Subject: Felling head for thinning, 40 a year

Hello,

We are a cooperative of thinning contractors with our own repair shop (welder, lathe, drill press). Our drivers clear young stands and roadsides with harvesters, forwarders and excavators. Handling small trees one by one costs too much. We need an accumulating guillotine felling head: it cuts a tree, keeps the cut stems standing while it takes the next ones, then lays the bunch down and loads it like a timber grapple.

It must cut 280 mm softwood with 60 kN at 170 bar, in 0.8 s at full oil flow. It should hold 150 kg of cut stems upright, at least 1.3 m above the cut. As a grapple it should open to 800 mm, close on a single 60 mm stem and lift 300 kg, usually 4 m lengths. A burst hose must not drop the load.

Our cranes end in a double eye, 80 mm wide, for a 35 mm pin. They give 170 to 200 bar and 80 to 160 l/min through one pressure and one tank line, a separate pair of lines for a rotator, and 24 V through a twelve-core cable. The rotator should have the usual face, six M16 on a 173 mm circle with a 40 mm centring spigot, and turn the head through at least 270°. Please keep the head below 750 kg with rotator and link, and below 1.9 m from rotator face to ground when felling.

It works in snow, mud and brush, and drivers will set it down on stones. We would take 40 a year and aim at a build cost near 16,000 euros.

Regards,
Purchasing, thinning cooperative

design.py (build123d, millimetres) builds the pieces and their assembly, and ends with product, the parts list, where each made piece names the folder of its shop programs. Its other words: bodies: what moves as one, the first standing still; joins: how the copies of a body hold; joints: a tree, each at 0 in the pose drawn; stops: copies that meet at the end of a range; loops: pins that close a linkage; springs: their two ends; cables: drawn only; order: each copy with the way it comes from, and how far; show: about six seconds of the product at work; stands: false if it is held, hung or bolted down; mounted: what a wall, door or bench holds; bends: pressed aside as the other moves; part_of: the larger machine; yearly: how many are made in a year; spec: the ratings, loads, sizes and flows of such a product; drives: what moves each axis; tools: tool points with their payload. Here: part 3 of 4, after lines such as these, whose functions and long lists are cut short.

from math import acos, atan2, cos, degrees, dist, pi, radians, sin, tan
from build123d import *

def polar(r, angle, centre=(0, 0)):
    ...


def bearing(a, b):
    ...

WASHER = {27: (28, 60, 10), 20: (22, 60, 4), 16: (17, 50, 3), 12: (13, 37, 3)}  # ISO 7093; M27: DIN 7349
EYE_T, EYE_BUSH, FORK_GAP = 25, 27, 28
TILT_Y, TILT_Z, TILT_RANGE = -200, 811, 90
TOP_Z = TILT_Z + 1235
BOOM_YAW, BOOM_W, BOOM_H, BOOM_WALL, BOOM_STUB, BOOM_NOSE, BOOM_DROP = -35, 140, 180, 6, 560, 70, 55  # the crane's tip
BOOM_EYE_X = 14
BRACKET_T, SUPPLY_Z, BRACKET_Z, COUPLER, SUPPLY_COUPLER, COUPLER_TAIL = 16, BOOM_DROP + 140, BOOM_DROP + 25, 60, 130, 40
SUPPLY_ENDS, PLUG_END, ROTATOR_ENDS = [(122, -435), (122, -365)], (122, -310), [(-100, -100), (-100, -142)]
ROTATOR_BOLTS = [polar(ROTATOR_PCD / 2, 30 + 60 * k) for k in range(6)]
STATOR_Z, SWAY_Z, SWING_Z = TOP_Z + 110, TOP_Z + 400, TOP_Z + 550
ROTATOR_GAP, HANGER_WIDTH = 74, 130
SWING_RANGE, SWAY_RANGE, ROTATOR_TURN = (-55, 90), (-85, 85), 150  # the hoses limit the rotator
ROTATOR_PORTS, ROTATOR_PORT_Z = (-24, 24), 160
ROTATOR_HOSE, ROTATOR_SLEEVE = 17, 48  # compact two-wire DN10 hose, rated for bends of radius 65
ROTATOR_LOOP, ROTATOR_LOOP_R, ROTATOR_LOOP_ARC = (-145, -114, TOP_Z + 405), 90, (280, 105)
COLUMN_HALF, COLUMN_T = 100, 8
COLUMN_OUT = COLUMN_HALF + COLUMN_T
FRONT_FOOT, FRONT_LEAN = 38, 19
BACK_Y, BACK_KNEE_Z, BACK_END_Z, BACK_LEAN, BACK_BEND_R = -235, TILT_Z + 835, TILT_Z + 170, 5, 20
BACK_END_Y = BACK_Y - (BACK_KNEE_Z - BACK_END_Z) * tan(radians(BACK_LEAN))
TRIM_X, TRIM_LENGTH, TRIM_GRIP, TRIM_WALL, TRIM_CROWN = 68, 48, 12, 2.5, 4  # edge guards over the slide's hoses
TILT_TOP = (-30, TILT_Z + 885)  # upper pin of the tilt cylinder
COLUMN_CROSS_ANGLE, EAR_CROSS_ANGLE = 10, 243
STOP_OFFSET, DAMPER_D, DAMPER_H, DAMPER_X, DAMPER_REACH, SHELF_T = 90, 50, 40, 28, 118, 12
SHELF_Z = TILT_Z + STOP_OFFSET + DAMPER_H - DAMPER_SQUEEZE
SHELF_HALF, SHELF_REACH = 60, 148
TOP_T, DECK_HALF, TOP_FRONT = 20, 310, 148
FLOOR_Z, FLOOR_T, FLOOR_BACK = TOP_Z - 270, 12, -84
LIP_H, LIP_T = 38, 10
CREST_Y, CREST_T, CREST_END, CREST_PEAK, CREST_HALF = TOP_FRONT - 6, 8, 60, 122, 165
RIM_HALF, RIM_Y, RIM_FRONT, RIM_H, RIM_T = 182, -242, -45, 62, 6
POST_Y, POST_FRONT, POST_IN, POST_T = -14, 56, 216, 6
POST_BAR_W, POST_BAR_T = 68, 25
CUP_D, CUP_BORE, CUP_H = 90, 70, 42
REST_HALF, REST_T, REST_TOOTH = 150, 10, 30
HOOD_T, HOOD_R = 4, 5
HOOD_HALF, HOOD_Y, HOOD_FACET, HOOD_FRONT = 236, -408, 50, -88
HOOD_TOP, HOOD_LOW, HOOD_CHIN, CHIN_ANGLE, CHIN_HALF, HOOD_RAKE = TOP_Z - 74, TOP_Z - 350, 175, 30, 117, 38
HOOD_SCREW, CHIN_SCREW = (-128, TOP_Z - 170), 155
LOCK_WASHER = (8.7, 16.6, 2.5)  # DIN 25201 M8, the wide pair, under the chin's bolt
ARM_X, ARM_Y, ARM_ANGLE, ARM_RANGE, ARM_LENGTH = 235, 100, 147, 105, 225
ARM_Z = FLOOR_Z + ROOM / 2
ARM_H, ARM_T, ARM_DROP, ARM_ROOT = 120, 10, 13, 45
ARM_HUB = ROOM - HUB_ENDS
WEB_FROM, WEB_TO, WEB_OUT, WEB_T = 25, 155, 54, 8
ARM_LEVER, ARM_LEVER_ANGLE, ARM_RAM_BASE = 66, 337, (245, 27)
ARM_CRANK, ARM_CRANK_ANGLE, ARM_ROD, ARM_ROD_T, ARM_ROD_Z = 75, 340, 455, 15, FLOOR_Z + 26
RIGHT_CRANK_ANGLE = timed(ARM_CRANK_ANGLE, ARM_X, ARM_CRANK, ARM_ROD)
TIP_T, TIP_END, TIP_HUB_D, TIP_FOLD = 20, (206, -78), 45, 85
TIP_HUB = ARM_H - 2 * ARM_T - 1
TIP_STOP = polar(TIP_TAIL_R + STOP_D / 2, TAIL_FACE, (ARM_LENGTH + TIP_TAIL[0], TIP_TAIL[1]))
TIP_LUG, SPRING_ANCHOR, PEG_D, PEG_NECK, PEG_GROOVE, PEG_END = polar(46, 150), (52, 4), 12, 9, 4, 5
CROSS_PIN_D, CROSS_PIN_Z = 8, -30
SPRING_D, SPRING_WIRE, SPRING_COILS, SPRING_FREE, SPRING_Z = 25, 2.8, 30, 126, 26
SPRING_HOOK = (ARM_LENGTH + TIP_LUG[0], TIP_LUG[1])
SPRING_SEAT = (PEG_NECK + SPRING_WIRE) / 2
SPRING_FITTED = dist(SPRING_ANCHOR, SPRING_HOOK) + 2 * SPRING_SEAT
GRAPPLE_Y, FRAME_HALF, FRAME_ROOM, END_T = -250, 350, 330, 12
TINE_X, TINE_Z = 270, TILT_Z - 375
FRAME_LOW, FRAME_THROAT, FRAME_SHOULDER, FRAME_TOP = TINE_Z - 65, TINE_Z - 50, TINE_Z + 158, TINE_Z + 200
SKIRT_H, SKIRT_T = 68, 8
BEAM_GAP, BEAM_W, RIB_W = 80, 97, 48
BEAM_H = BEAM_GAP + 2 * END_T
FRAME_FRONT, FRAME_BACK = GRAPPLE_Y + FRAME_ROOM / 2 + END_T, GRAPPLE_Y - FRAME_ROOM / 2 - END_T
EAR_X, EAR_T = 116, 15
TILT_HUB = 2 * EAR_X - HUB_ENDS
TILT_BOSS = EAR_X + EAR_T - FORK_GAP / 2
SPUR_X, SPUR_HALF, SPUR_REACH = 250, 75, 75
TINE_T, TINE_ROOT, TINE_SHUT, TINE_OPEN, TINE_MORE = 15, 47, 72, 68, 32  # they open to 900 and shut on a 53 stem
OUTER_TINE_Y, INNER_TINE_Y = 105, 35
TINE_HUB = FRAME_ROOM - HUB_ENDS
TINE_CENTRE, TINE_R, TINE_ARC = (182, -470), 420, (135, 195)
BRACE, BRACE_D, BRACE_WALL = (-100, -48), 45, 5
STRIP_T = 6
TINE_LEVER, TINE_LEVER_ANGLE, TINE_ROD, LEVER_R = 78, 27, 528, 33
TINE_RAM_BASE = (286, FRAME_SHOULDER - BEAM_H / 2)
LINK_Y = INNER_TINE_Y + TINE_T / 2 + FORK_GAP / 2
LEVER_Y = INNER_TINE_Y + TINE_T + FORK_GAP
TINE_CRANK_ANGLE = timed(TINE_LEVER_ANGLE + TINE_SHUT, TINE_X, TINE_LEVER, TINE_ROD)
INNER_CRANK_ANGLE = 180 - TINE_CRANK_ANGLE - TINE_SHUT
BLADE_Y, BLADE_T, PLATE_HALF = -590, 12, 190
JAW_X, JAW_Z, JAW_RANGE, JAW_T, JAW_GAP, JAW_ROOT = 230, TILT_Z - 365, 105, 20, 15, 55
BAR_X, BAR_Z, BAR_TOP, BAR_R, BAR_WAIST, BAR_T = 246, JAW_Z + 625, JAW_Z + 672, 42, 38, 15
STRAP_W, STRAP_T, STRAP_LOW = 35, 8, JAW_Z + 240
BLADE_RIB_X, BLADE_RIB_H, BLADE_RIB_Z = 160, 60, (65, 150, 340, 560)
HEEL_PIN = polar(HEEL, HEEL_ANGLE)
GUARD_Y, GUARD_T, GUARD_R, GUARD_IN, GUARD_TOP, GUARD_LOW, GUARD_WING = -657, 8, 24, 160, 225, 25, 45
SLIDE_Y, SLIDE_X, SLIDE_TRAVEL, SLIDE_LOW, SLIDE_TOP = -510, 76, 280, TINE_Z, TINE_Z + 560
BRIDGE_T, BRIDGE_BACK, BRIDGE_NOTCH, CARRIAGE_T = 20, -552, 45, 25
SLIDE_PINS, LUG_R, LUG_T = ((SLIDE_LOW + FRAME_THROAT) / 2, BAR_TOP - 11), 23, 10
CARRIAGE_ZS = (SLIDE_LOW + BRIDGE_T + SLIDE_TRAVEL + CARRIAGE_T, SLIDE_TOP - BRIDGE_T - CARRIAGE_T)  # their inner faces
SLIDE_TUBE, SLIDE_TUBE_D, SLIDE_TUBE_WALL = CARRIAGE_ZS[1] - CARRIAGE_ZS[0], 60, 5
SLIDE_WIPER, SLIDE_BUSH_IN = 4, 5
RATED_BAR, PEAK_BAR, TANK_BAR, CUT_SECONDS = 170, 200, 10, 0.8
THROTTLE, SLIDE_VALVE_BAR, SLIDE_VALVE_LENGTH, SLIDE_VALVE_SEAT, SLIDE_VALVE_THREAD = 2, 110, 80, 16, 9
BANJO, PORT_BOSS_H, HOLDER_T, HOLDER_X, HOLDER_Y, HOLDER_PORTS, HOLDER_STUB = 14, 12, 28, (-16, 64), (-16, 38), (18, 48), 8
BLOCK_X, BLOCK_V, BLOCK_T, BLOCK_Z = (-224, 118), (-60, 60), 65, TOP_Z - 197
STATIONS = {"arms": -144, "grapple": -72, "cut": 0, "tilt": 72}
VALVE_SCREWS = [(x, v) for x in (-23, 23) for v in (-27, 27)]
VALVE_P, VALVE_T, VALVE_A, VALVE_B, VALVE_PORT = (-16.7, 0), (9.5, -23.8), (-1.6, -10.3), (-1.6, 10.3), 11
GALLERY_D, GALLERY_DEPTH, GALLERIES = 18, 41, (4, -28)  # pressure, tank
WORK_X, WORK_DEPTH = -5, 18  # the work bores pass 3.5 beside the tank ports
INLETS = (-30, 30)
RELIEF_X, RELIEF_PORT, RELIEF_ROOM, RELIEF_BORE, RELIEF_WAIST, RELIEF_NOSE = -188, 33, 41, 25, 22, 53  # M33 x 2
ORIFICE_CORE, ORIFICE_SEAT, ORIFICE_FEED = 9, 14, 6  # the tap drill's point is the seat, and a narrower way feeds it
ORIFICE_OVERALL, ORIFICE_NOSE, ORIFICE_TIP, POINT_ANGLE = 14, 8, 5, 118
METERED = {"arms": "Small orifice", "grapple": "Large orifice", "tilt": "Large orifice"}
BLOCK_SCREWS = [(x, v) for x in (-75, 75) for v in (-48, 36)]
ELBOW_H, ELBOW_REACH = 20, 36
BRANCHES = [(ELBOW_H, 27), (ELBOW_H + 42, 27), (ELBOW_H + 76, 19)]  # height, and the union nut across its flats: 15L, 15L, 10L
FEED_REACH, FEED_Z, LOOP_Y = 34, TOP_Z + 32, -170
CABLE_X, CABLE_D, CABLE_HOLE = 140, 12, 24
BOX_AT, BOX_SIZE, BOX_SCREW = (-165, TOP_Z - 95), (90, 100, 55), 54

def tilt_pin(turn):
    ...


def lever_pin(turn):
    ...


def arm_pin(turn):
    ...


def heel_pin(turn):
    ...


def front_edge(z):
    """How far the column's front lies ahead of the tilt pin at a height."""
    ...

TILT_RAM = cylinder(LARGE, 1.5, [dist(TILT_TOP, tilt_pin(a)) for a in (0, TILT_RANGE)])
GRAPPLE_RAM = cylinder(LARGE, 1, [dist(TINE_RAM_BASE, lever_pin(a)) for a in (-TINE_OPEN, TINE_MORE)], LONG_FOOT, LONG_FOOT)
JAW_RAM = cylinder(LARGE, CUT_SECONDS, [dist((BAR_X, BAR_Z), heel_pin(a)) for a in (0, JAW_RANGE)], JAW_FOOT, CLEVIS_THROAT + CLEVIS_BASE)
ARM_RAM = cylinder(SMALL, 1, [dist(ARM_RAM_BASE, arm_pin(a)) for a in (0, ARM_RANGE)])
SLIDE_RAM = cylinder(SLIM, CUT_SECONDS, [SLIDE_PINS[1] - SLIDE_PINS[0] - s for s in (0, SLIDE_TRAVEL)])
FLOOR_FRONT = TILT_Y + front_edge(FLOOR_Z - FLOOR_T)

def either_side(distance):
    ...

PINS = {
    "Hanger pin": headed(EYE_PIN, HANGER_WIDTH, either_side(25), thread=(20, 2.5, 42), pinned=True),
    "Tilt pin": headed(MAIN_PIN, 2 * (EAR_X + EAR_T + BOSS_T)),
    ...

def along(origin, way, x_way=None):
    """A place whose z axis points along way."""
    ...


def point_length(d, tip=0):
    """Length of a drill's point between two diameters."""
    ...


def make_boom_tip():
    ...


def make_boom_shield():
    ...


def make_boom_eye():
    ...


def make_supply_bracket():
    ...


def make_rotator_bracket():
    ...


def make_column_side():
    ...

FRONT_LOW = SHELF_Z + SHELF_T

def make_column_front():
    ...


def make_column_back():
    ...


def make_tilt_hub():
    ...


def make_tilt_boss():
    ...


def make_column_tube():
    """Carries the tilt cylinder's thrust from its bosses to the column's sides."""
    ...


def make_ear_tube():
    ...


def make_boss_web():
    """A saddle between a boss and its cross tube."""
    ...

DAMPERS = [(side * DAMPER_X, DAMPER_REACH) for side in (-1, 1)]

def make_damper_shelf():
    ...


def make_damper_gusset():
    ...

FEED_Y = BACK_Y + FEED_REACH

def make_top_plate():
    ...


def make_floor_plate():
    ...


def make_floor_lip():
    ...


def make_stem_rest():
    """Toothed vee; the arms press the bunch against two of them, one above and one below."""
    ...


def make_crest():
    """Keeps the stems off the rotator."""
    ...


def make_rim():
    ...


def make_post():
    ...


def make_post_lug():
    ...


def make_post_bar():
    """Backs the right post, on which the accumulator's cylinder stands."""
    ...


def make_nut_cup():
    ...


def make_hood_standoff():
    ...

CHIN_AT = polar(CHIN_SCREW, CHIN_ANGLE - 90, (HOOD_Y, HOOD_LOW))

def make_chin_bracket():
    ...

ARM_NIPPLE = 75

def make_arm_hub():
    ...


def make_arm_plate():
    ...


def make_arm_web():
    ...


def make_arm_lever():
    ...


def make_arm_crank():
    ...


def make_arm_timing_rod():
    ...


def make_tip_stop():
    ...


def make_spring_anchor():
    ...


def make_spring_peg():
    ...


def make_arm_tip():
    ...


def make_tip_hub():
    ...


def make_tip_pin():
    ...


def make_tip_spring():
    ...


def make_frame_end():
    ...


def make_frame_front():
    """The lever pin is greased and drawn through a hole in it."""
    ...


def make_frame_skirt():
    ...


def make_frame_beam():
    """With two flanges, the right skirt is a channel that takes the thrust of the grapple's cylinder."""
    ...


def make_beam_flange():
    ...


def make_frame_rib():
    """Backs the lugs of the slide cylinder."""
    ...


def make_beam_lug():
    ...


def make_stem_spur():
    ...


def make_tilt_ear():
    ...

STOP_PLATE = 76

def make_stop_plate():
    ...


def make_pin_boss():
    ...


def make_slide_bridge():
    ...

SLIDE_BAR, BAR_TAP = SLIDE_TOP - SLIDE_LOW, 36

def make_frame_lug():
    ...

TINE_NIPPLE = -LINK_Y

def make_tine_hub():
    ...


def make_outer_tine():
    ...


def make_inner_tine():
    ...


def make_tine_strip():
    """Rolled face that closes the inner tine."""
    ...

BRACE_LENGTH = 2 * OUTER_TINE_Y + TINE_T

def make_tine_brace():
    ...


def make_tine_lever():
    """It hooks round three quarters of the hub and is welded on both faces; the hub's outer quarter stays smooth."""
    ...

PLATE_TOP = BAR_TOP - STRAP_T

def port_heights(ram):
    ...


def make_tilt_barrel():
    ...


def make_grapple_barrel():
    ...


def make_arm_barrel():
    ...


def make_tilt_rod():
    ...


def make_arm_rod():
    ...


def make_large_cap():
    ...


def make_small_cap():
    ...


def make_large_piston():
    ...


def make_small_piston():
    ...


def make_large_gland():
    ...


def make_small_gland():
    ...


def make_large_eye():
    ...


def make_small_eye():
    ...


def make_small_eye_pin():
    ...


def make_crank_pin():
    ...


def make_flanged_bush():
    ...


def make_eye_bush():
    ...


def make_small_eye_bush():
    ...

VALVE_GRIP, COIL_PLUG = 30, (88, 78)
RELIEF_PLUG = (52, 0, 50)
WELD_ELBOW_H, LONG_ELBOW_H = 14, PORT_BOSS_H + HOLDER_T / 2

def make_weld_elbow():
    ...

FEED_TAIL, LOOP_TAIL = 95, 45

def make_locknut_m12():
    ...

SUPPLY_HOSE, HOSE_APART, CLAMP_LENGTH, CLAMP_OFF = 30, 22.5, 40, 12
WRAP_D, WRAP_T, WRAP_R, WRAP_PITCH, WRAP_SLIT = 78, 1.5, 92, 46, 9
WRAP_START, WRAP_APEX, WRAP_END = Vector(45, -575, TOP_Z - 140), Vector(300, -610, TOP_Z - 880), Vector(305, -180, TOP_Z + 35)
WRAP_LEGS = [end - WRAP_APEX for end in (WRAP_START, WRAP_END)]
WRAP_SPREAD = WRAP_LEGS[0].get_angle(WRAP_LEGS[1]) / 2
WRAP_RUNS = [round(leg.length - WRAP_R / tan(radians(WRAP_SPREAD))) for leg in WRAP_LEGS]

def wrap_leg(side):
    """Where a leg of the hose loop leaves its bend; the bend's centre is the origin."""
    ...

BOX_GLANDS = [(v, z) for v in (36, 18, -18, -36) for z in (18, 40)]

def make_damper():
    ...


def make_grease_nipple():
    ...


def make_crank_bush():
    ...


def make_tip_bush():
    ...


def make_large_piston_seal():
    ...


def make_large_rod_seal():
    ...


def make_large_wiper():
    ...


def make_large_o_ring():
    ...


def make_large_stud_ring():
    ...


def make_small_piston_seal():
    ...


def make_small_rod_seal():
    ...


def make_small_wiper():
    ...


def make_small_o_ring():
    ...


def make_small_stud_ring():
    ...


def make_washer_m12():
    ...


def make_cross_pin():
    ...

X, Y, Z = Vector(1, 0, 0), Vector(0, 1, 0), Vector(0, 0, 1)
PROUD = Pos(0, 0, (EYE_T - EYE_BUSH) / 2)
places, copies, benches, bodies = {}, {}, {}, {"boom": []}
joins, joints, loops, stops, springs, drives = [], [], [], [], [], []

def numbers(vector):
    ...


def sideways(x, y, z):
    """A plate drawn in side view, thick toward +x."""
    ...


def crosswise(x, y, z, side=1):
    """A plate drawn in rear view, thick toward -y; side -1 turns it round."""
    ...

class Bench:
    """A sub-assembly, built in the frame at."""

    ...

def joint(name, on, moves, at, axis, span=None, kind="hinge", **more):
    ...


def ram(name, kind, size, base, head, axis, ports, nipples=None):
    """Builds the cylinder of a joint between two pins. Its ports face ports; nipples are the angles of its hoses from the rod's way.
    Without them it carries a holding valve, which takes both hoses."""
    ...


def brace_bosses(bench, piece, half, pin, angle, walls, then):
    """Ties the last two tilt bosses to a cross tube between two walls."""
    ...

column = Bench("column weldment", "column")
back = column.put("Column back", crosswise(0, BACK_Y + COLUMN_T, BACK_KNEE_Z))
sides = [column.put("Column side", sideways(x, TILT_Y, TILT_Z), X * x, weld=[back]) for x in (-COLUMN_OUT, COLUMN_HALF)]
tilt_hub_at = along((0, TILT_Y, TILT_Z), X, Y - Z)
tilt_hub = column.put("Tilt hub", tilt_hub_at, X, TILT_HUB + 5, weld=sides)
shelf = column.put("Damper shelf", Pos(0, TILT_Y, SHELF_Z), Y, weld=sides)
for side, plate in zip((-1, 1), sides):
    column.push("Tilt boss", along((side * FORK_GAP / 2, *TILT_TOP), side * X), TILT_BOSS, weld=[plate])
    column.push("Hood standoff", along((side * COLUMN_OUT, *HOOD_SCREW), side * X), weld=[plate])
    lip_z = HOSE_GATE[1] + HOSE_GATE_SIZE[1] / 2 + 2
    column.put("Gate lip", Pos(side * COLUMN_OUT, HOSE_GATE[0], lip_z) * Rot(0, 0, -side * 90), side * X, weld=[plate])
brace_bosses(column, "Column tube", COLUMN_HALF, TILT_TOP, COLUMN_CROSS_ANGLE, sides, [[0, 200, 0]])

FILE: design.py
front_foot = TILT_Y + front_edge(FRONT_LOW)
front = column.put("Column front", Pos(0, front_foot, FRONT_LOW) * Rot(90 - FRONT_LEAN, 0, 0), Y, 80, weld=sides)
for x in (-SHELF_HALF + 4, SHELF_HALF - 4 - COLUMN_T):
    column.put("Damper gusset", sideways(x, front_foot, FRONT_LOW), Y, 80, weld=[shelf, front])
floor = column.put("Floor plate", Pos(0, 0, FLOOR_Z - FLOOR_T), Y, 260, weld=sides)
column.put("Stem rest", Pos(0, FLOOR_FRONT, FLOOR_Z - REST_T), Y, weld=[floor])
deck = column.put("Top plate", Pos(0, 0, TOP_Z - TOP_T), Z, weld=[*sides, back])
column.put("Stem rest", Pos(0, FLOOR_FRONT, TOP_Z - (TOP_T + REST_T) / 2), Y, weld=[deck])
for side in (-1, 1):
    column.put("Post", along((side * POST_IN, POST_Y + POST_T, ARM_Z), -Y, side * X), side * X, 100, weld=[floor, deck])
    column.put("Nut cup", Pos(side * ARM_X, ARM_Y, FLOOR_Z - FLOOR_T - CUP_H), -Z, weld=[floor])
    column.put("Floor lip", crosswise(side * COLUMN_OUT, FLOOR_FRONT - LIP_T * (side < 0), FLOOR_Z - FLOOR_T, side), -Z, weld=[floor])
for z in (FORK_GAP / 2, -FORK_GAP / 2 - LUG_T):
    column.put("Post lug", Pos(*ARM_RAM_BASE, ARM_Z + z), Y, 200, weld=["Post-2"])
column.put("Post bar", crosswise(ARM_RAM_BASE[0] - LUG_R + POST_BAR_W / 2, POST_Y, FLOOR_Z), X, 100, weld=["Post-2", floor, deck])
column.put("Crest", crosswise(0, CREST_Y, TOP_Z), Z, weld=[deck])
column.put("Rim", crosswise(0, RIM_Y + RIM_T, TOP_Z), Z, weld=[deck])
column.put("Chin bracket", along((0, *CHIN_AT), (0, *polar(1, CHIN_ANGLE)), -X), -Y, weld=[back])
column.bush(tilt_hub, tilt_hub_at, TILT_HUB, 0)
for x, y in DAMPERS:
    column.push("Damper", along((x, TILT_Y + y, SHELF_Z), -Z), 20)

# Hanger and rotator
yaw = Rot(0, 0, BOOM_YAW)
boom_x, boom_y = Plane(yaw).x_dir, Plane(yaw).y_dir
boom = Bench("boom tip", "boom", Pos(0, 0, SWING_Z) * yaw)
boom_tube = boom.put("Boom tip", crosswise(0, BOOM_NOSE, BOOM_DROP + BOOM_H / 2))
boom_eye_ats = [along((side * BOOM_EYE_X, 0, 0), side * X, -side * Y) for side in (-1, 1)]
boom_eyes = [boom.put("Boom eye", at, -Z, weld=[boom_tube]) for at in boom_eye_ats]
boom.put("Boom shield", crosswise(0, BOOM_NOSE + COLUMN_T, BOOM_DROP), Y, weld=[boom_tube])
for piece, z, way in (("Supply bracket", SUPPLY_Z, X), ("Rotator bracket", BRACKET_Z, -X)):
    boom.put(piece, Pos(0, 0, z), way, weld=[boom_tube])
for eye, at in zip(boom_eyes, boom_eye_ats):
    boom.push("Eye bush", at * PROUD, press=[eye])
joint("swing", "boom", "link", (0, 0, SWING_Z), boom_x, SWING_RANGE, holds_by="load")
joint("sway", "link", "rotator", (0, 0, SWAY_Z), boom_y, SWAY_RANGE, holds_by="load")
joint("rotate", "rotator", "column", (0, 0, STATOR_Z), Z, (BOOM_YAW - ROTATOR_TURN, BOOM_YAW + ROTATOR_TURN))
joint("tilt", "column", "frame", (0, TILT_Y, TILT_Z), X, (0, TILT_RANGE))
tilt_ram = ram("tilt", "Tilt", TILT_RAM, (0, *TILT_TOP), (0, *tilt_pin(0)), X, X)

def accumulating_arm(name, side, crank_angle):
    """The right arm is the left one upside down, so that their tips pass each other."""
    pivot = Pos(side * ARM_X, ARM_Y, ARM_Z) * Rot(0, 90 + 90 * side, 0)
    own = Rot(0, 0, ARM_ANGLE) * Pos(0, 0, -ARM_DROP)
    arm, hub_at = Bench(f"{name} arm weldment", f"{name} arm", pivot), Rot(0, 0, ARM_ANGLE)
    tube = arm.put("Arm hub", hub_at)
    for z in (FORK_GAP / 2, -FORK_GAP / 2 - ARM_T) if side < 0 else ():
        arm.put("Arm lever", Rot(0, 0, ARM_LEVER_ANGLE) * Pos(0, 0, z), Z * z, ARM_HUB, weld=[tube])
    plates = [arm.put("Arm plate", own * Pos(0, 0, z), Z * z, ARM_HUB, weld=[tube]) for z in (-ARM_H / 2, ARM_H / 2 - ARM_T)]
    arm.put("Arm web", own * along((WEB_FROM, WEB_OUT - WEB_T, 0), Y, Z), Plane(own).y_dir, weld=plates)
    for piece, at, held in (("Tip stop", TIP_STOP, plates), ("Spring anchor", SPRING_ANCHOR, plates[:1])):
        arm.put(piece, own * Pos(*at, -ARM_H / 2), Z, ARM_H + 5, weld=held)
    for z in (ARM_ROD_T / 2 + 1 + ARM_T / 2, -ARM_ROD_T / 2 - 1 - ARM_T / 2):
        arm.put("Arm crank", Rot(0, 0, crank_angle) * Pos(0, 0, side * (ARM_Z - ARM_ROD_Z - z) - ARM_T / 2), side * Z, weld=[tube])
    arm.bush(tube, hub_at, ARM_HUB, ARM_NIPPLE)
    for plate, way in zip(plates, (-Z, Z)):
        arm.push("Tip bush", own * along(X * ARM_LENGTH + way * (ARM_H / 2 - ARM_T), way), press=[plate])

    hinge = own * Pos(ARM_LENGTH, 0, 0)
    tip = Bench(f"{name} tip weldment", f"{name} tip", pivot * hinge)
    finger = tip.put("Arm tip", Pos(0, 0, -TIP_T / 2))
    across = Rot(0, 0, 90)  # the cross pin lies across the arm, where punch and anvil both reach the hub
    knuckle = tip.put("Tip hub", across, Z, TIP_HUB, weld=[finger])
    tip.put("Spring peg", Pos(*TIP_LUG, -TIP_T / 2), Z, weld=[finger])
    arm.take(tip, Plane(own).x_dir, 150)
    axle = arm.put("Tip pin", hinge * across, Z, ARM_H + 5, tip.body)
    arm.push("Cross pin", hinge * across * along((-TIP_HUB_D / 2, 0, CROSS_PIN_Z), X), 50, body=tip.body, press=[knuckle, axle])
    pull = Vector(SPRING_HOOK) - Vector(SPRING_ANCHOR)
    coil_at = own * along((*SPRING_ANCHOR, SPRING_Z), pull, Z.cross(pull)) * Pos(0, 0, -SPRING_SEAT)
    coil = arm.put("Tip spring", coil_at, Z, 8, then=[numbers(Plane(pivot * coil_at).x_dir * -80)])
    springs.append({"copy": coil, "from": [arm.body, numbers((pivot * coil_at).position)],
                    "to": [tip.body, numbers((pivot * coil_at * Pos(0, 0, SPRING_FITTED)).position)]})
    arm.hinge, arm.finger = (pivot * hinge).position, finger
    return arm


# The accumulator: two arms, a cylinder on the left one, and a crossed timing rod
accumulator, arms = Bench("accumulator", "left arm"), []
joint("accumulate", "column", "left arm", (-ARM_X, ARM_Y, ARM_Z), -Z, (0, ARM_RANGE))
joint("right arm", "column", "right arm", (ARM_X, ARM_Y, ARM_Z), Z)
for k, (name, side, angle) in enumerate((("left", -1, ARM_CRANK_ANGLE), ("right", 1, 180 - RIGHT_CRANK_ANGLE)), 1):
    arm = accumulating_arm(name, side, angle)
    joint(f"{name} tip", arm.body, f"{name} tip", arm.hinge, side * Z, (0, TIP_FOLD), holds_by="load")
    stops.append({"joint": f"{name} tip", "at": 0, "between": [arm.finger, f"Tip stop-{k}"]})
    accumulator.take(arm, X if side > 0 else None, 80)
    arms.append(arm)
arm_ram = ram("accumulate", "Arm", ARM_RAM, (*ARM_RAM_BASE, ARM_Z), (*arm_pin(0), ARM_Z), Z, -Y)
accumulator.take(arm_ram, -Y, 80)
accumulator.pin("Small eye pin", (*arm_pin(0), ARM_Z), Z, Vector(polar(-1, ARM_LEVER_ANGLE)), "Arm lever-1")
crank_pins = polar(ARM_CRANK, ARM_CRANK_ANGLE, (-ARM_X, ARM_Y)), polar(ARM_CRANK, RIGHT_CRANK_ANGLE, (ARM_X, ARM_Y))
arm_link = Bench("arm timing rod", "arm link", Pos(*crank_pins[0], ARM_ROD_Z - ARM_ROD_T / 2) * Rot(0, 0, bearing(*crank_pins)))
link = arm_link.put("Arm timing rod")
for x in (0, ARM_ROD):
    arm_link.push("Crank bush", Pos(x, 0, 0), press=[link])
accumulator.take(arm_link, Y, 100)
for at, angle, crank, way in zip(crank_pins, (ARM_CRANK_ANGLE, RIGHT_CRANK_ANGLE), ("Arm crank-2", "Arm crank-4"), (X, Y)):
    accumulator.pin("Crank pin", (*at, ARM_ROD_Z), -Z, Vector(polar(-1, angle)), crank, copies[crank][0], way)
joint("arm link swing", "left arm", "arm link", (*crank_pins[0], ARM_ROD_Z), Z)
loops.append({"between": ["arm link", "right arm"], "at": numbers((*crank_pins[1], ARM_ROD_Z)), "axis": [0, 0, 1]})

# The grapple frame: two end plates, two skirts and the two ears that carry the guillotine's slide
frame = Bench("lower unit", "frame")
ears = [frame.put("Tilt ear", sideways(-EAR_X - EAR_T, TILT_Y, TILT_Z))]
bridges = [frame.put("Slide bridge", Pos(0, SLIDE_Y, z), X, weld=ears) for z in (SLIDE_LOW, SLIDE_TOP - BRIDGE_T)]
stop_plate = frame.put("Stop plate", crosswise(0, TILT_Y + STOP_OFFSET, TILT_Z - DAMPER_REACH - STOP_PLATE / 2), X, weld=ears)
ears.append(frame.put("Tilt ear", sideways(EAR_X, TILT_Y, TILT_Z), X, weld=[*bridges, stop_plate]))
ends = [frame.put(piece, crosswise(0, GRAPPLE_Y - side * FRAME_ROOM / 2, TINE_Z, side), -Z, 260, weld=ears)
        for piece, side in (("Frame end", 1), ("Frame front", -1))]
for side, ear in zip((-1, 1), ears):
    skirt_at = along((side * FRAME_HALF, GRAPPLE_Y, FRAME_SHOULDER - (BEAM_H if side > 0 else SKIRT_H)), -side * X, -side * Y)
    skirt = frame.put("Frame beam" if side > 0 else "Frame skirt", skirt_at, side * X, weld=ends)
    frame.push("Tilt boss", along((side * FORK_GAP / 2, *tilt_pin(0)), side * X), TILT_BOSS + 5, weld=[ear])
    frame.push("Pin boss", along((side * (EAR_X + EAR_T), TILT_Y, TILT_Z), side * X), weld=[ear])
    frame.put("Frame lug", along((side * FORK_GAP / 2, SLIDE_Y, SLIDE_PINS[0]), side * X, side * Z), -Z, weld=[ends[0], bridges[0]])
    for end, y, way in zip(ends, (FRAME_BACK, FRAME_FRONT), (-Y, Y)):
        frame.push("Pin boss", along((side * TINE_X, y, TINE_Z), way), weld=[end])
    frame.put("Stem spur", along((side * SPUR_X, FRAME_FRONT, FRAME_LOW + LIP_T * (side < 0)), side * Z, side * X), Y, weld=ends[1:])
brace_bosses(frame, "Ear tube", EAR_X, tilt_pin(0), EAR_CROSS_ANGLE, ears, [[0, -42, -61], [260, 0, 0]])
lugs = [frame.put("Beam lug", along((TINE_RAM_BASE[0], GRAPPLE_Y - LINK_Y + y, TINE_RAM_BASE[1]), -Y, Z), Z, 150, weld=[skirt])
        for y in (-FORK_GAP / 2, FORK_GAP / 2 + TINE_T)]
for z, way in ((FRAME_SHOULDER - END_T, Z), (FRAME_SHOULDER - BEAM_H, -Z)):
    frame.put("Beam flange", Pos(FRAME_HALF - SKIRT_T, GRAPPLE_Y, z) * Rot(0, 0, 90), way, 150, weld=[skirt, *ends, *lugs])
frame.put("Frame rib", sideways(-EAR_T / 2, FRAME_BACK + END_T + RIB_W / 2, FRAME_THROAT), -Z, 260, weld=ends[:1])

# The tines: a wide one on the left, a boxed one on the right, a cylinder and a crossed timing rod
joint("grapple", "frame", "left tine", (-TINE_X, GRAPPLE_Y, TINE_Z), -Y, (-TINE_OPEN, TINE_MORE), after={"tilt": 0})
joint("right tine", "frame", "right tine", (TINE_X, GRAPPLE_Y, TINE_Z), Y)
tines = []
for name, side, piece, spread, angle, levers in (
        ("left", -1, "Outer tine", OUTER_TINE_Y, TINE_LEVER_ANGLE, (-INNER_TINE_Y, INNER_TINE_Y, -LEVER_Y, LEVER_Y)),
        ("right", 1, "Inner tine", INNER_TINE_Y, INNER_CRANK_ANGLE, (LEVER_Y,))):
    tine = Bench(f"{name} tine weldment", f"{name} tine", crosswise(side * TINE_X, GRAPPLE_Y, TINE_Z, -side) * Rot(0, 0, TINE_SHUT))
    hub_at = Rot(0, 0, 190 - TINE_SHUT)
    tube = tine.put("Tine hub", hub_at)
    for y in sorted((spread, -spread, *levers), key=abs):
        if abs(y) == spread:
            tine.put(piece, Pos(0, 0, y - TINE_T / 2), Z * y, TINE_HUB / 2, weld=[tube])
        else:
            tine.put("Tine lever", Rot(0, 0, angle) * Pos(0, 0, y - TINE_T / 2), Z * y, TINE_HUB / 2, weld=[tube])
    if side < 0:
        tine.put("Tine brace", Pos(*BRACE, -BRACE_LENGTH / 2), Z, BRACE_LENGTH + 5, weld=["Outer tine-1", "Outer tine-2"])
    else:
        face = along(polar(TINE_R + STRIP_T, TINE_ARC[0], TINE_CENTRE), (*polar(-1, TINE_ARC[0]), 0), Z)
        tine.put("Tine strip", face, X, 200, weld=["Inner tine-1", "Inner tine-2"])
    tine.bush(tube, hub_at, TINE_HUB, TINE_NIPPLE)
    tines.append(tine)
left_x, left_z = lever_pin(0)
ram_base = (TINE_RAM_BASE[0], GRAPPLE_Y - LINK_Y, TINE_RAM_BASE[1])
crank_x, crank_z = polar(TINE_LEVER, TINE_CRANK_ANGLE, (TINE_X, TINE_Z))
grapple_ram = ram("grapple", "Grapple", GRAPPLE_RAM, ram_base, (left_x, GRAPPLE_Y - LINK_Y, left_z), Y, Z)
tine_link = Bench("tine timing rod", "tine link", crosswise(left_x, GRAPPLE_Y + LINK_Y + EYE_T / 2, left_z)
                  * Rot(0, 0, bearing((left_x, left_z), (crank_x, crank_z))))
link = tine_link.put("Tine timing rod")
for x in (0, TINE_ROD):
    tine_link.push("Eye bush", Pos(x, 0, 0) * PROUD, press=[link])
joint("tine link swing", "left tine", "tine link", (left_x, GRAPPLE_Y + LINK_Y, left_z), Y)
loops.append({"between": ["tine link", "right tine"], "at": numbers((crank_x, GRAPPLE_Y + LINK_Y, crank_z)), "axis": [0, 1, 0]})
frame.take(grapple_ram, turn={"at": numbers(ram_base), "axis": [0, -1, 0], "angle": 10}, path=[[-90, 0, 0], [0, 0, -300]])
frame.pin("Eye pin", ram_base, Y, X, lugs[1], lift=55, then=[[-90, 0, 0], [0, 0, -250]])
timed_tine = Bench("right tine with its timing rod", "right tine")
timed_tine.take(tines[1])
timed_tine.take(tine_link, -X, 100)
timed_tine.pin("Eye pin", (crank_x, GRAPPLE_Y + LINK_Y, crank_z), Y, Vector(TINE_X - crank_x, 0, TINE_Z - crank_z), "Tine lever-5")
for side, unit, tine, boss in ((1, timed_tine, tines[1], "Pin boss-5"), (-1, tines[0], tines[0], "Pin boss-2")):
    frame.take(unit, -Z, 260)
    frame.shim(tine, -Z)
    frame.pin("Tine pin", (side * TINE_X, GRAPPLE_Y, TINE_Z), -Y, Z, boss)
frame.pin("Lever pin", (left_x, GRAPPLE_Y, left_z), Y, Vector(-TINE_X - left_x, 0, TINE_Z - left_z), "Tine lever-3", "left tine")

# The guillotine: plate and blade, crossbar, carriage and guards in one weldment, with two jaws and their cylinders
joint("slide", "frame", "guillotine", (SLIDE_X, SLIDE_Y, SLIDE_TOP), -Z, (0, SLIDE_TRAVEL), "slide")
guillotine = Bench("guillotine", "guillotine")
plate = guillotine.put("Guillotine plate", crosswise(0, BLADE_Y - BLADE_T / 2, JAW_Z, -1))
guillotine.put("Blade", crosswise(0, BLADE_Y + BLADE_T / 2, JAW_Z), -Z, weld=[plate])
guillotine.put("Crossbar cap", Pos(0, BLADE_Y - FORK_GAP / 2, PLATE_TOP), Z, weld=[plate])
for face in (1, -1):
    straps = [guillotine.push("Edge strap", crosswise(side * (PLATE_HALF - STRAP_W / 2), BLADE_Y - face * BLADE_T / 2, STRAP_LOW, face),
                              weld=[plate]) for side in (-1, 1)]
    bar = guillotine.push("Crossbar", crosswise(0, BLADE_Y - face * FORK_GAP / 2, BAR_Z, face), weld=[*straps, "Crossbar cap-1"])
for x, strap in zip((-BLADE_RIB_X - BLADE_T, BLADE_RIB_X), straps):
    guillotine.put("Blade rib", sideways(x, BLADE_Y + BLADE_T / 2, JAW_Z), Y, weld=[plate, "Blade-1", strap])
carriage_ats = [along((0, SLIDE_Y, z), end * Z, end * X) for z, end in zip(CARRIAGE_ZS, (-1, 1))]
sledge = Bench("carriage unit", "guillotine")  # welded and bored by itself, then welded to the plate with two bars through it
carriages = [sledge.put("Carriage", carriage_ats[0], weld=[plate])]
tubes = [sledge.push("Slide tube", Pos(x, SLIDE_Y, CARRIAGE_ZS[0]) * Rot(0, 0, 90), weld=carriages) for x in either_side(SLIDE_X)]
carriages.append(sledge.push("Carriage", carriage_ats[1], weld=[plate, *tubes]))
guillotine.take(sledge, Y, 60)
stops.extend({"joint": "slide", "at": s, "between": list(pair)} for s, *pair in zip((SLIDE_TRAVEL, 0), carriages, bridges))
for side, piece, x in ((-1, "Left guard", -FORK_GAP / 2), (1, "Right guard", FORK_GAP / 2 + LUG_T)):
    guillotine.put("Crossbar lug", along((x, SLIDE_Y, SLIDE_PINS[1]), -X, Z), Y, weld=[bar, plate, carriages[1]])
    guillotine.push(piece, crosswise(0, GUARD_Y + GUARD_T, JAW_Z), weld=[plate, "Blade-1"])
for side in (-1, 1):
    for carriage, at in zip(carriages, carriage_ats):
        guillotine.push("Slide bush", at * Pos(side * SLIDE_X, 0, -SLIDE_BUSH_IN), press=[carriage])
        guillotine.push("Slide wiper", at * Pos(side * SLIDE_X, 0, CARRIAGE_T - SLIDE_BUSH_IN), press=[carriage])
    guillotine.push("Grease nipple", along((side * SLIDE_X, SLIDE_Y + SLIDE_TUBE_D / 2, sum(CARRIAGE_ZS) / 2), Y), 8)
jaw_rams = []
for name, side in (("left", -1), ("right", 1)):
    jaw = Bench(f"{name} jaw weldment", f"{name} jaw", crosswise(side * JAW_X, BLADE_Y, JAW_Z, side))
    finger = jaw.put("Jaw", Pos(0, 0, JAW_GAP / 2))
    spacer = jaw.put("Jaw spacer", Pos(0, 0, -JAW_GAP / 2), -Z, weld=[finger])
    cheek = jaw.put("Jaw cheek", Pos(0, 0, -JAW_GAP / 2 - JAW_T), -Z, weld=[spacer])
    for leaf, way in ((finger, Z), (cheek, -Z)):
        jaw.push("Jaw bush", along(way * (JAW_GAP / 2 - 1), way), press=[leaf])
        jaw.push("Eye bush", along(Vector(HEEL_PIN) + way * (JAW_GAP / 2 + JAW_T - EYE_BUSH), way), press=[leaf, spacer])
    pivot, top, heel = (side * JAW_X, BLADE_Y, JAW_Z), (side * BAR_X, BLADE_Y, BAR_Z), (side * heel_pin(0)[0], BLADE_Y, heel_pin(0)[1])
    joint(f"{name} jaw", "guillotine", jaw.body, pivot, side * Y, (0, JAW_RANGE))
    stops.append({"joint": f"{name} jaw", "at": 0, "between": [spacer, "Blade-1"]})
    jaw_rams.append(ram(f"{name} jaw", "Jaw", JAW_RAM, top, heel, Y, Y, (side * 40, -side * 165)))
    jaw.take(jaw_rams[-1], Y, 150)
    rear_cheek = min(jaw_rams[-1].cheeks, key=lambda copy: copies[copy][1].position.Y)
    jaw.pin("Heel pin", HEEL_PIN, side * Z, Y, rear_cheek, f"{name} jaw rod")
    guillotine.take(jaw, path=[[side * 99, 0, 0], [0, 0, -750]])
    for way in (Y, -Y):
        guillotine.push("Jaw sleeve", along(Vector(pivot) + way * BLADE_T / 2, way))
    guillotine.pin("Jaw pin", pivot, Y, X)
    guillotine.pin("Eye pin", top, -Y, -side * X, "Crossbar-1")
slide_pins = [(0, SLIDE_Y, z) for z in SLIDE_PINS]
slide_ram = ram("slide", "Slide", SLIDE_RAM, *slide_pins, X, Y, (0, 0))
frame.take(slide_ram, -Y, 120)
frame.pin("Small eye pin", slide_pins[0], -X, Y, "Frame lug-1")
frame.take(guillotine, -Y, 150)
frame.pin("Small eye pin", slide_pins[1], -X, -Y, "Crossbar lug-1", "guillotine")
for side in (-1, 1):
    frame.put("Slide bar", Pos(side * SLIDE_X, SLIDE_Y, SLIDE_LOW + SLIDE_BAR / 2), Z, SLIDE_BAR + 5)
    for z, way in ((SLIDE_TOP, Z), (SLIDE_LOW, -Z)):
        frame.push("Washer M16", along((side * SLIDE_X, SLIDE_Y, z), way))
        frame.push("Bar bolt", along((side * SLIDE_X, SLIDE_Y, z), way) * Pos(0, 0, WASHER[16][2]))

head = Bench("head", "column")
head.take(column)
head.take(tilt_ram, path=[[0, -4, -60], numbers((Vector(0, *tilt_pin(0)) - Vector(0, *TILT_TOP)) * 1.3)])
head.pin("Tilt cylinder pin", (0, *TILT_TOP), -X, Z, "Tilt boss-1")
for x in either_side(TRIM_X):
    at = sideways(x, BACK_END_Y, BACK_END_Z) * Rot(0, 0, -BACK_LEAN) * Pos(COLUMN_T / 2, 0, 0)
    joins.append([head.put("Edge guard", at, -Plane(at).y_dir, 2 * TRIM_GRIP), back, "clamp"])

block_at = crosswise(0, BACK_Y, BLOCK_Z)
block, gallery, outlets, valves = Bench("valve block", "column", block_at), BLOCK_T - GALLERY_DEPTH, {}, {}
block.put("Manifold")
for v in GALLERIES:
    for x, way in zip(BLOCK_X, (-X, X)):
        block.push("Port plug", along((x, v, gallery), way))
for name, station in STATIONS.items():
    outlets[name] = [block.push("Triple elbow" if name == "cut" else "Work elbow",
                                along((station + WORK_X, v, BLOCK_T - WORK_DEPTH), way, -Z))
                     for v, way in zip(BLOCK_V[::-1], (Y, -Y))]
    if name in METERED:
        sunk = ORIFICE_SEAT + point_length(ORIFICE_CORE, ORIFICE_TIP) - ORIFICE_OVERALL
        block.push(METERED[name], Pos(station + VALVE_P[0], VALVE_P[1], BLOCK_T - sunk))
    valves[name] = block.push("Solenoid valve" if name in METERED else "Cut valve", Pos(station, 0, BLOCK_T))
    for x, v in VALVE_SCREWS:
        block.push("Valve screw", Pos(station + x, v, BLOCK_T + VALVE_GRIP), 90)
relief = block.push("Relief valve", along((RELIEF_X, BLOCK_V[0], gallery), -Y, Z), RELIEF_NOSE + 5)
head.take(block, -Y, 80)
for x, v in BLOCK_SCREWS:
    head.push("Bolt M10", block_at * along((x, v, -COLUMN_T), -Z))
inlets = [head.push("Inlet elbow", block_at * along((x, v, 0), -Z, Y)) for x, v in zip(INLETS, GALLERIES)]
for x in INLETS:
    at = along((x, RIM_Y + RIM_T, FEED_Z), -Y, -Z)
    head.put("Feed bulkhead", at, Y, FEED_TAIL + 5)
    head.push("Feed nut", at * Pos(0, 0, RIM_T), FEED_TAIL)
at = along((RIM_T - RIM_HALF, LOOP_Y, FEED_Z), -X, -Z)
head.put("Loop bulkhead", at, X, LOOP_TAIL + 5)
head.push("Loop nut", at * Pos(0, 0, RIM_T), LOOP_TAIL)
head.put("Grommet", Pos(CABLE_X, BOX_AT[0], TOP_Z - TOP_T), Z)
box_at = sideways(COLUMN_OUT, *BOX_AT)
head.push("Junction box", box_at, 150)
for side in (-1, 1):
    head.push("Box screw", box_at * Pos(side * BOX_SCREW, 0, 4))

head.put("Rotator shaft", Pos(0, 0, TOP_Z), Z, 150)
head.steps[-1]["put"].append(Bench("rotator", "rotator").put("Rotator housing", Pos(0, 0, STATOR_Z) * yaw))
for x, y in ROTATOR_BOLTS:
    head.push("Rotator washer", along((x, y, TOP_Z - TOP_T), -Z))
    head.put("Rotator bolt", along((x, y, TOP_Z - TOP_T - 3), -Z), path=[[0, 0, -70], [0, 300, 0]])
rotator_elbows = [head.push("Work elbow", yaw * along((x, -83, STATOR_Z + ROTATOR_PORT_Z), -Y, Z - X), body="rotator")
                  for x in ROTATOR_PORTS]
head.take(accumulator, Y, 260)
for side, arm in zip((-1, 1), arms):
    head.shim(arm, Y)
    head.pin("Arm pin", (side * ARM_X, ARM_Y, TOP_Z - PINS["Arm pin"]["grip"] / 2), Z, -Y, deck)
head.pin("Small eye pin", (*ARM_RAM_BASE, ARM_Z), Z, -Y, "Post lug-1", lift=20, then=[[-90, 10, 0], [0, 300, 0]])
head.take(frame, -Z, 250)
head.shim(column, Y)
head.pin("Tilt pin", (0, TILT_Y, TILT_Z), -X, -Z, "Pin boss-1", "frame")
head.pin("Tilt cylinder pin", (0, *tilt_pin(0)), -X, -Z, "Tilt boss-3", "frame")
hanger = Bench("hanger link", "link", Pos(0, 0, SWAY_Z) * yaw)
link = hanger.put("Hanger link")
for way in (Y, -Y):
    hanger.push("Eye bush", along(way * (ROTATOR_GAP / 2 - 0.5 - EYE_BUSH), way), press=[link])
head.take(hanger, Z, 100)
head.pin("Hanger pin", (0, 0, SWAY_Z), -boom_y, -Z, body="rotator")
head.take(boom, Z, 100)
head.pin("Hanger pin", (0, 0, SWING_Z), -boom_x, -Z, body="link")
head.put("Hood", crosswise(0, HOOD_Y, HOOD_LOW), -Y, 340)
for side in (-1, 1):
    head.push("Bolt M10", along((side * (HOOD_HALF + HOOD_T), *HOOD_SCREW), side * X))
chin_at = along((0, *polar(-HOOD_T, CHIN_ANGLE, CHIN_AT)), (0, *polar(-1, CHIN_ANGLE)))
head.push("Chin lock washer", chin_at)
head.push("Chin bolt", chin_at * Pos(0, 0, LOCK_WASHER[2]))

# Oil: 170 to 200 bar, 80 to 160 l/min from the carrier, through a pressure and a tank hose to the valve block. Its relief valve
#   is vented and lets the oil return freely; the controller shuts the vent only while another coil is on.
#   Tilt, grapple, accumulator: port B (upper) tilts up and shuts, port A (lower) returns. An orifice under each valve sets its
#   speed: at a drop of 120 bar 2.4 passes 32 l/min (tilt 1.5 s, grapple 1 s) and 1.5 passes 12 l/min (arms 1 s).
#   The holding valve on each of these cylinders shuts both its sides on a seat, also if a hose bursts; it brakes a load that
#   runs ahead, and gives way at 230 bar in either direction. The centred spool joins A and B to the tank, which refills the other side.
#   Cut valve: A feeds the piston sides of the jaw cylinders and the rod side of the slide cylinder, 2.1 l a cut, 0.8 s at
#   full flow; B returns all three. The slide follows the cut, with 8 kN; the orifice in the slide valve on its cap port holds it
#   to about 350 mm/s. When the shutting jaws drag it faster along a stem, the valve's poppet opens at 110 bar and lets it follow.
#   The rotator has its own two hoses from the crane's valve.
# 24 V from the carrier's controller, fused there at 10 A, through the 12-pole plug and cable (nine coils, three returns) to the
#   junction box; from there a two-core lead to each of the eight spool coils and to the relief valve's coil, 1.3 A each. The head
#   has no board or sensor. The carrier's stop button and safety lever cut oil and coil supply: the spools centre, the relief valve
#   vents, and the holding valves keep tilt, grapple and arms where they are.
WRAPPED, RUBBER = "#e8c414 plastic", "black rubber"
cables = []


def end_of(copy, at, way):
    """Where a hose or lead leaves a copy."""
    body, place = copies[copy]
    plane = Plane(place * along(at, way))
    return body, plane.origin, plane.z_dir


def nipple(copy, level=0):
    height = {"Weld": WELD_ELBOW_H, "Jaw": WELD_ELBOW_H, "Long": LONG_ELBOW_H, "Inlet": FEED_REACH}.get(copy.split()[0], BRANCHES[level][0])
    return end_of(copy, (ELBOW_REACH, 0, height), X)


def holder(case, port):
    """Port 0 of a holding valve leads to the cap side, port 1 to the rod side."""
    return end_of(case.valve, (HOLDER_PORTS[port], HOLDER_Y[0] - HOLDER_STUB, HOLDER_T / 2), -Y)


def via(body, *points):
    """Points (x, y, height above the tilt pin) that move with a body; three more numbers give a direction."""
    return [(body, Vector(p[0], p[1], TILT_Z + p[2]), Vector(p[3:]) if p[3:] else None) for p in points]


def hose(d, finish, start, points, end):
    route = [start, *points, (end[0], end[1], -end[2])]
    through = []
    for k, (body, at, way) in enumerate(route):
        if way is None:
            before, after = at - route[k - 1][1], route[k + 1][1] - at
            way = before / before.length ** 2 + after / after.length ** 2
        through.append([body, [round(v, 2) for v in at], numbers(way.normalized())])
    cables.append({"d": d, "finish": finish, "through": through})


def at_boom(piece, at, z, length, nut=None):
    """The crane's boom holds the far end of each supply line."""
    copy = head.put(piece, boom.at * Pos(*at, z - length), -Z, COUPLER_TAIL + 2, "boom")
    if nut:
        head.put(nut, boom.at * Pos(*at, z + BRACKET_T), Z, COUPLER_TAIL, "boom")
    return end_of(copy, (0, 0, 0), -Z)


def inboard(copy):
    return end_of(copy, (28, 0, RIM_Y + RIM_T - FEED_Y), X)


# Supply: two hoses and the control cable hang in one wrapped loop, which lets the rotator turn
down, up = (leg.normalized() for leg in WRAP_LEGS)
wrap_at = along(WRAP_APEX + (down + up).normalized() * WRAP_R / sin(radians(WRAP_SPREAD)), up.cross(down), up - down)
head.put("Hose wrap", wrap_at, in_place="wound")


def through_wrap(beside):
    down_end, up_end = (run + CLAMP_OFF + CLAMP_LENGTH / 2 for run in WRAP_RUNS)
    marks = [wrap_leg(-1) * Pos(beside, 0, z) * Rot(180, 0, 0) for z in (down_end, 0)]
    marks += [along((0, -WRAP_R, beside), X)] + [wrap_leg(1) * Pos(beside, 0, z) for z in (0, up_end)]
    return [("column", plane.origin, plane.z_dir) for plane in (Plane(wrap_at * mark) for mark in marks)]


for k, (inlet, beside) in enumerate(zip(inlets, either_side(HOSE_APART)), 1):
    hose(SUPPLY_HOSE, RUBBER, end_of(f"Feed bulkhead-{k}", (0, 0, FEED_TAIL), Z), through_wrap(beside),
         at_boom("Supply coupler", SUPPLY_ENDS[k - 1], SUPPLY_Z, SUPPLY_COUPLER, "Feed nut"))
    hose(28, RUBBER, inboard(f"Feed bulkhead-{k}"), [], nipple(inlet))
hose(CABLE_D, RUBBER, end_of("Junction box-1", (0, BOX_SIZE[1] / 2 + 16, CABLE_X - COLUMN_OUT), Y),
     via("column", (CABLE_X, BOX_AT[0], 1245, 0, 0, 1), (125, -235, 1310, -0.3, -1, 0), (70, -440, 1270)) + through_wrap(0),
     at_boom("Cable plug", PLUG_END, SUPPLY_Z, COUPLER))
for side, run in zip((-1, 1), WRAP_RUNS):
    head.put("Hose clamp", wrap_at * wrap_leg(side) * Pos(0, 0, run + CLAMP_OFF), Plane(wrap_at * wrap_leg(side)).z_dir, 10)


def rotator_loop(beside):
    """The rotator's two hoses loop out to the left, side by side on one even arc, in a soft sleeve."""
    start, end = ROTATOR_LOOP_ARC
    marks = [(polar(ROTATOR_LOOP_R, angle), polar(1, angle - 90)) for angle in (start, (start + end) / 2, end)]
    return [("rotator", (yaw * Pos(ROTATOR_LOOP) * Pos(x, beside, z)).position, boom_x * dx + Z * dz) for (x, z), (dx, dz) in marks]


for fitting, beside, end in zip(rotator_elbows, (11, -11), ROTATOR_ENDS):
    hose(ROTATOR_HOSE, RUBBER, nipple(fitting), rotator_loop(beside), at_boom("Hose coupler", end, BRACKET_Z, COUPLER, "Loop nut"))
first, *between, last = rotator_loop(0)
hose(ROTATOR_SLEEVE, "black plastic", first, between, (*last[:2], -last[2]))

# Coil leads
for k, (name, station) in enumerate(STATIONS.items()):
    for end in (1, -1):
        v, z = BOX_GLANDS[k if end > 0 else 7 - k]
        lane, level = BACK_Y - BLOCK_T - COIL_PLUG[1] - 8 * (k % 2), BLOCK_Z - TILT_Z + end * (122 - 8 * (k // 2))
        drop = [(COLUMN_OUT + z + 20, -310 - 9 * (3 - k), 1040)] if end < 0 else []
        hose(6, RUBBER, end_of("Junction box-1", (-BOX_SIZE[0] / 2 - 12, v, z), -X),
             via("column", *drop, (112, lane, level, -1, 0, 0), (station + 30, lane, level, -1, 0, 0)),
             end_of(valves[name], (0, end * COIL_PLUG[0], COIL_PLUG[1]), end * Y))
lane, level = BACK_Y - BLOCK_T - COIL_PLUG[1], BLOCK_Z - TILT_Z - 132

hose(6, RUBBER, end_of("Junction box-1", (0, -BOX_SIZE[1] / 2 - 12, CABLE_X - COLUMN_OUT), -Y),
     via("column", (CABLE_X, -240, 1010), (150, -345, 960), (112, lane, level, -1, 0, 0), (-150, lane, level, -1, 0, 0)), end_of(relief, RELIEF_PLUG, X))

# A steel pipe from each holding valve to the rod side of its cylinder
for case in (tilt_ram, grapple_ram, arm_ram):
    hose(12, "zinc steel", end_of(case.valve, (HOLDER_X[1] + HOLDER_STUB, 0, HOLDER_T / 2), X), [], nipple(case.elbows[1]))

# Accumulator: one line through the rim and back, one straight from its valve; both loop out beside the left post
hose(14, RUBBER, nipple(outlets["arms"][0]), [], inboard("Loop bulkhead-1"))
hose(24, WRAPPED, end_of("Loop bulkhead-1", (0, 0, LOOP_TAIL), Z),
     via("column", (-285, -245, 1255), (-280, -365, 1145), (-285, -270, 1035), (-275, -150, 1030), (-305, -85, 1020), (-345, -70, 1075),
         (-285, -62, 1135), (-150, -20, 1165), (90, -22, 1180, 1, 0, 0)),
     holder(arm_ram, 0))
hose(22, WRAPPED, nipple(outlets["arms"][1]),
     via("column", (-185, -120, 988), (-275, -44, 990), (-345, -40, 1050), (-280, -41, 1112), (-215, -42, 1124, 1, 0.1, 0.1),
         (-108, -10, 1135, 1, 0.1, 0.1), (80, -18, 1155, 1, 0, 0)),
     holder(arm_ram, 1))

# Tilt cylinder, inside the column
hose(16, RUBBER, nipple(outlets["tilt"][0]), via("column", (67, -150, 1050, 0, 0, -1), (70, -155, 900, 0, 0, -1)), holder(tilt_ram, 0))
hose(16, RUBBER, nipple(outlets["tilt"][1]), via("column", (80, -192, 900, 0, 0, -1)), holder(tilt_ram, 1))


def to_gate(start, side, y, h):
    """Down the inside of the column and out through the opening in its side."""
    return start, via("column", (start[1].X + side * 6, y + 40, start[1].Z - TILT_Z - 95, 0, 0, -1),
                      (side * 30, y / 2 - 130, h + 110, 0, 0, -1), (side * COLUMN_OUT, y, h, side, 0, -0.25))


def outside(d, gate, points, end):
    hose(d, WRAPPED, gate[0], gate[1] + points, end)


# Grapple
outside(22, to_gate(nipple(outlets["grapple"][0]), -1, -160, 436),
        via("column", (-300, -130, 425), (-460, -140, 385), (-465, -240, 305))
        + via("frame", (-320, -400, 190), (-320, -400, 20), (-335, -310, -140), (-240, -255, -205), (-60, -215, -202),
              (125, -215, -202, 1, 0, 0)),
        holder(grapple_ram, 0))
outside(17, to_gate(nipple(outlets["grapple"][1]), -1, -160, 402),
        via("column", (-290, -100, 300), (-330, -70, 110))
        + via("frame", (-270, -220, -20), (-235, -370, -160), (-160, -330, -205), (-60, -245, -202), (110, -238, -202, 1, 0, 0)),
        holder(grapple_ram, 1))

# Guillotine
for level, (side, jaw_ram) in enumerate(zip((-1, 1), jaw_rams)):
    arch = ([(-190, -290, 432), (-195, -410, 505), (-225, -520, 530), (-260, -555, 410)] if side < 0 else
            [(185, -300, 435), (200, -500, 540), (270, -600, 490), (290, -545, 350)])
    outside(22, to_gate(nipple(outlets["cut"][0], level), side, -200, 436),
            via("column", *arch) + via("guillotine", (side * 312, -515, 200), (side * 295, -525, 60)), nipple(jaw_ram.elbows[1]))
    sag = ([(-185, -195, 320), (-195, -205, 110), (-195, -290, -45), (-185, -410, -45)] if side < 0 else
           [(230, -260, 420), (335, -380, 440), (280, -390, 290), (215, -340, 110), (195, -395, 20)])
    outside(18, to_gate(nipple(outlets["cut"][1], level), side, -200, 402),
            via("column", *sag[:-2]) + via("frame", *sag[-2:]) + via("guillotine", (side * 180, -460, 70)), nipple(jaw_ram.elbows[0]))

# Slide: out at the column's foot, under the edge guards, with a loop of slack between the ears
slack_loops = ([(-85, -378, -90), (-20, -375, -150), (55, -385, -70), (60, -395, 30), (40, -430, 75), (26, -452, 10, 0, 0, -1),
                (26, -448, -130, 0, 0, -1)],
               [(88, -405, -80), (20, -405, -140), (-50, -400, -80), (-55, -405, 50), (-20, -445, 100)])
slide_ends = end_of(slide_ram.valve, (0, 0, SLIDE_VALVE_LENGTH), Z), nipple(slide_ram.elbows[1])
for fitting, side, slack, end in zip(outlets["cut"], (-1, 1), slack_loops, slide_ends):
    hose(14, RUBBER, nipple(fitting, 2),
         via("column", (side * 25, -170, 850 - 200 * (side < 0), 0, 0, -1), (side * 60, -225, 520), (side * 72, -228, 240),
             (side * 74, -285, 137, 0, -1, -0.5), (side * 82, -380, 70), slack[0])
         + via("frame", *slack[1:]), end)


def inside(copy, at):
    return numbers((copies[copy][1] * Pos(at)).position)


# The oil's ways: from each inlet to a valve's face, and from a port of each cylinder into the room behind it
flows = [{"of": "hydraulic oil", "bar": bar, "in": inside(inlet, (0, 0, 5)), "out": inside(valves[name], (*port, 5)), "bore": 8}
         for inlet, name, port, bar in zip(inlets, ("cut", "arms"), (VALVE_P, VALVE_T), (PEAK_BAR, TANK_BAR))]
for case in (tilt_ram, grapple_ram, arm_ram, slide_ram, *jaw_rams):
    size, port = case.size, 0 if case is slide_ram else 1
    flows.append({"of": "hydraulic oil", "bar": PEAK_BAR, "in": inside(case.elbows[port], (0, 0, 5)), "bore": 5,
                  "out": inside(case.tube, (-port * (size["bore"] + size["rod"]) / 4, 0, port_heights(size)[port]))})


def placed(piece, shape):
    return [place * shape for place in places[piece]]


if __name__ == "__main__":
    assembly = Compound(children=[
        *placed("Column back", make_column_back()),  # Column back
        *placed("Column side", make_column_side()),  # Column side
        *placed("Tilt hub", make_tilt_hub()),  # Tilt hub
        *placed("Damper shelf", make_damper_shelf()),  # Damper shelf
        *placed("Tilt boss", make_tilt_boss()),  # Tilt boss
        *placed("Hood standoff", make_hood_standoff()),  # Hood standoff
        *placed("Boss web", make_boss_web()),  # Boss web
        *placed("Column tube", make_column_tube()),  # Column tube
        *placed("Column front", make_column_front()),  # Column front
        *placed("Damper gusset", make_damper_gusset()),  # Damper gusset
        *placed("Floor plate", make_floor_plate()),  # Floor plate
        *placed("Stem rest", make_stem_rest()),  # Stem rest
        *placed("Top plate", make_top_plate()),  # Top plate
        *placed("Post", make_post()),  # Post
        *placed("Nut cup", make_nut_cup()),  # Nut cup
        *placed("Floor lip", make_floor_lip()),  # Floor lip
        *placed("Post lug", make_post_lug()),  # Post lug
        *placed("Post bar", make_post_bar()),  # Post bar
        *placed("Crest", make_crest()),  # Crest
        *placed("Rim", make_rim()),  # Rim
        *placed("Chin bracket", make_chin_bracket()),  # Chin bracket
        *placed("Flanged bush", make_flanged_bush()),  # Flanged bush
        *placed("Grease nipple", make_grease_nipple()),  # Grease nipple
        *placed("Damper", make_damper()),  # Damper
        *placed("Boom tip", make_boom_tip()),  # Boom tip
        *placed("Boom eye", make_boom_eye()),  # Boom eye
        *placed("Boom shield", make_boom_shield()),  # Boom shield
        *placed("Supply bracket", make_supply_bracket()),  # Supply bracket
        *placed("Rotator bracket", make_rotator_bracket()),  # Rotator bracket
        *placed("Tilt barrel", make_tilt_barrel()),  # Tilt barrel
        *placed("Large cap", make_large_cap()),  # Large cap
        *placed("Large eye", make_large_eye()),  # Large eye
        *placed("Weld elbow", make_weld_elbow()),  # Weld elbow
        *placed("Eye bush", make_eye_bush()),  # Eye bush
        *placed("Large gland", make_large_gland()),  # Large gland
        *placed("Large rod seal", make_large_rod_seal()),  # Large rod seal
        *placed("Large wiper", make_large_wiper()),  # Large wiper
        *placed("Large O ring", make_large_o_ring()),  # Large O ring
        *placed("Large piston", make_large_piston()),  # Large piston
        *placed("Large piston seal", make_large_piston_seal()),  # Large piston seal
        *placed("Tilt rod", make_tilt_rod()),  # Tilt rod
        *placed("Large stud ring", make_large_stud_ring()),  # Large stud ring
        *placed("Arm hub", make_arm_hub()),  # Arm hub
        *placed("Arm lever", make_arm_lever()),  # Arm lever
        *placed("Arm plate", make_arm_plate()),  # Arm plate
        *placed("Arm web", make_arm_web()),  # Arm web
        *placed("Tip stop", make_tip_stop()),  # Tip stop
        *placed("Spring anchor", make_spring_anchor()),  # Spring anchor
        *placed("Arm crank", make_arm_crank()),  # Arm crank
        *placed("Tip bush", make_tip_bush()),  # Tip bush
        *placed("Arm tip", make_arm_tip()),  # Arm tip
        *placed("Tip hub", make_tip_hub()),  # Tip hub
        *placed("Spring peg", make_spring_peg()),  # Spring peg
        *placed("Tip pin", make_tip_pin()),  # Tip pin
        *placed("Cross pin", make_cross_pin()),  # Cross pin
        *placed("Tip spring", make_tip_spring()),  # Tip spring
        *placed("Arm barrel", make_arm_barrel()),  # Arm barrel
        *placed("Small cap", make_small_cap()),  # Small cap
        *placed("Small eye", make_small_eye()),  # Small eye
        *placed("Small eye bush", make_small_eye_bush()),  # Small eye bush
        *placed("Small gland", make_small_gland()),  # Small gland
        *placed("Small rod seal", make_small_rod_seal()),  # Small rod seal
        *placed("Small wiper", make_small_wiper()),  # Small wiper
        *placed("Small O ring", make_small_o_ring()),  # Small O ring
        *placed("Small piston", make_small_piston()),  # Small piston
        *placed("Small piston seal", make_small_piston_seal()),  # Small piston seal
        *placed("Arm rod", make_arm_rod()),  # Arm rod
        *placed("Small stud ring", make_small_stud_ring()),  # Small stud ring
        *placed("Small eye pin", make_small_eye_pin()),  # Small eye pin
        *placed("Washer M12", make_washer_m12()),  # Washer M12
        *placed("Locknut M12", make_locknut_m12()),  # Locknut M12
        *placed("Arm timing rod", make_arm_timing_rod()),  # Arm timing rod
        *placed("Crank bush", make_crank_bush()),  # Crank bush
        *placed("Crank pin", make_crank_pin()),  # Crank pin
        *placed("Tilt ear", make_tilt_ear()),  # Tilt ear
        *placed("Slide bridge", make_slide_bridge()),  # Slide bridge
        *placed("Stop plate", make_stop_plate()),  # Stop plate
        *placed("Frame end", make_frame_end()),  # Frame end
        *placed("Frame front", make_frame_front()),  # Frame front
        *placed("Frame skirt", make_frame_skirt()),  # Frame skirt
        *placed("Pin boss", make_pin_boss()),  # Pin boss
        *placed("Frame lug", make_frame_lug()),  # Frame lug
        *placed("Stem spur", make_stem_spur()),  # Stem spur
        *placed("Frame beam", make_frame_beam()),  # Frame beam
        *placed("Ear tube", make_ear_tube()),  # Ear tube
        *placed("Beam lug", make_beam_lug()),  # Beam lug
        *placed("Beam flange", make_beam_flange()),  # Beam flange
        *placed("Frame rib", make_frame_rib()),  # Frame rib
        *placed("Tine hub", make_tine_hub()),  # Tine hub
        *placed("Tine lever", make_tine_lever()),  # Tine lever
        *placed("Outer tine", make_outer_tine()),  # Outer tine
        *placed("Tine brace", make_tine_brace()),  # Tine brace
        *placed("Inner tine", make_inner_tine()),  # Inner tine
        *placed("Tine strip", make_tine_strip()),  # Tine strip
        *placed("Grapple barrel", make_grapple_barrel()),  # Grapple barrel
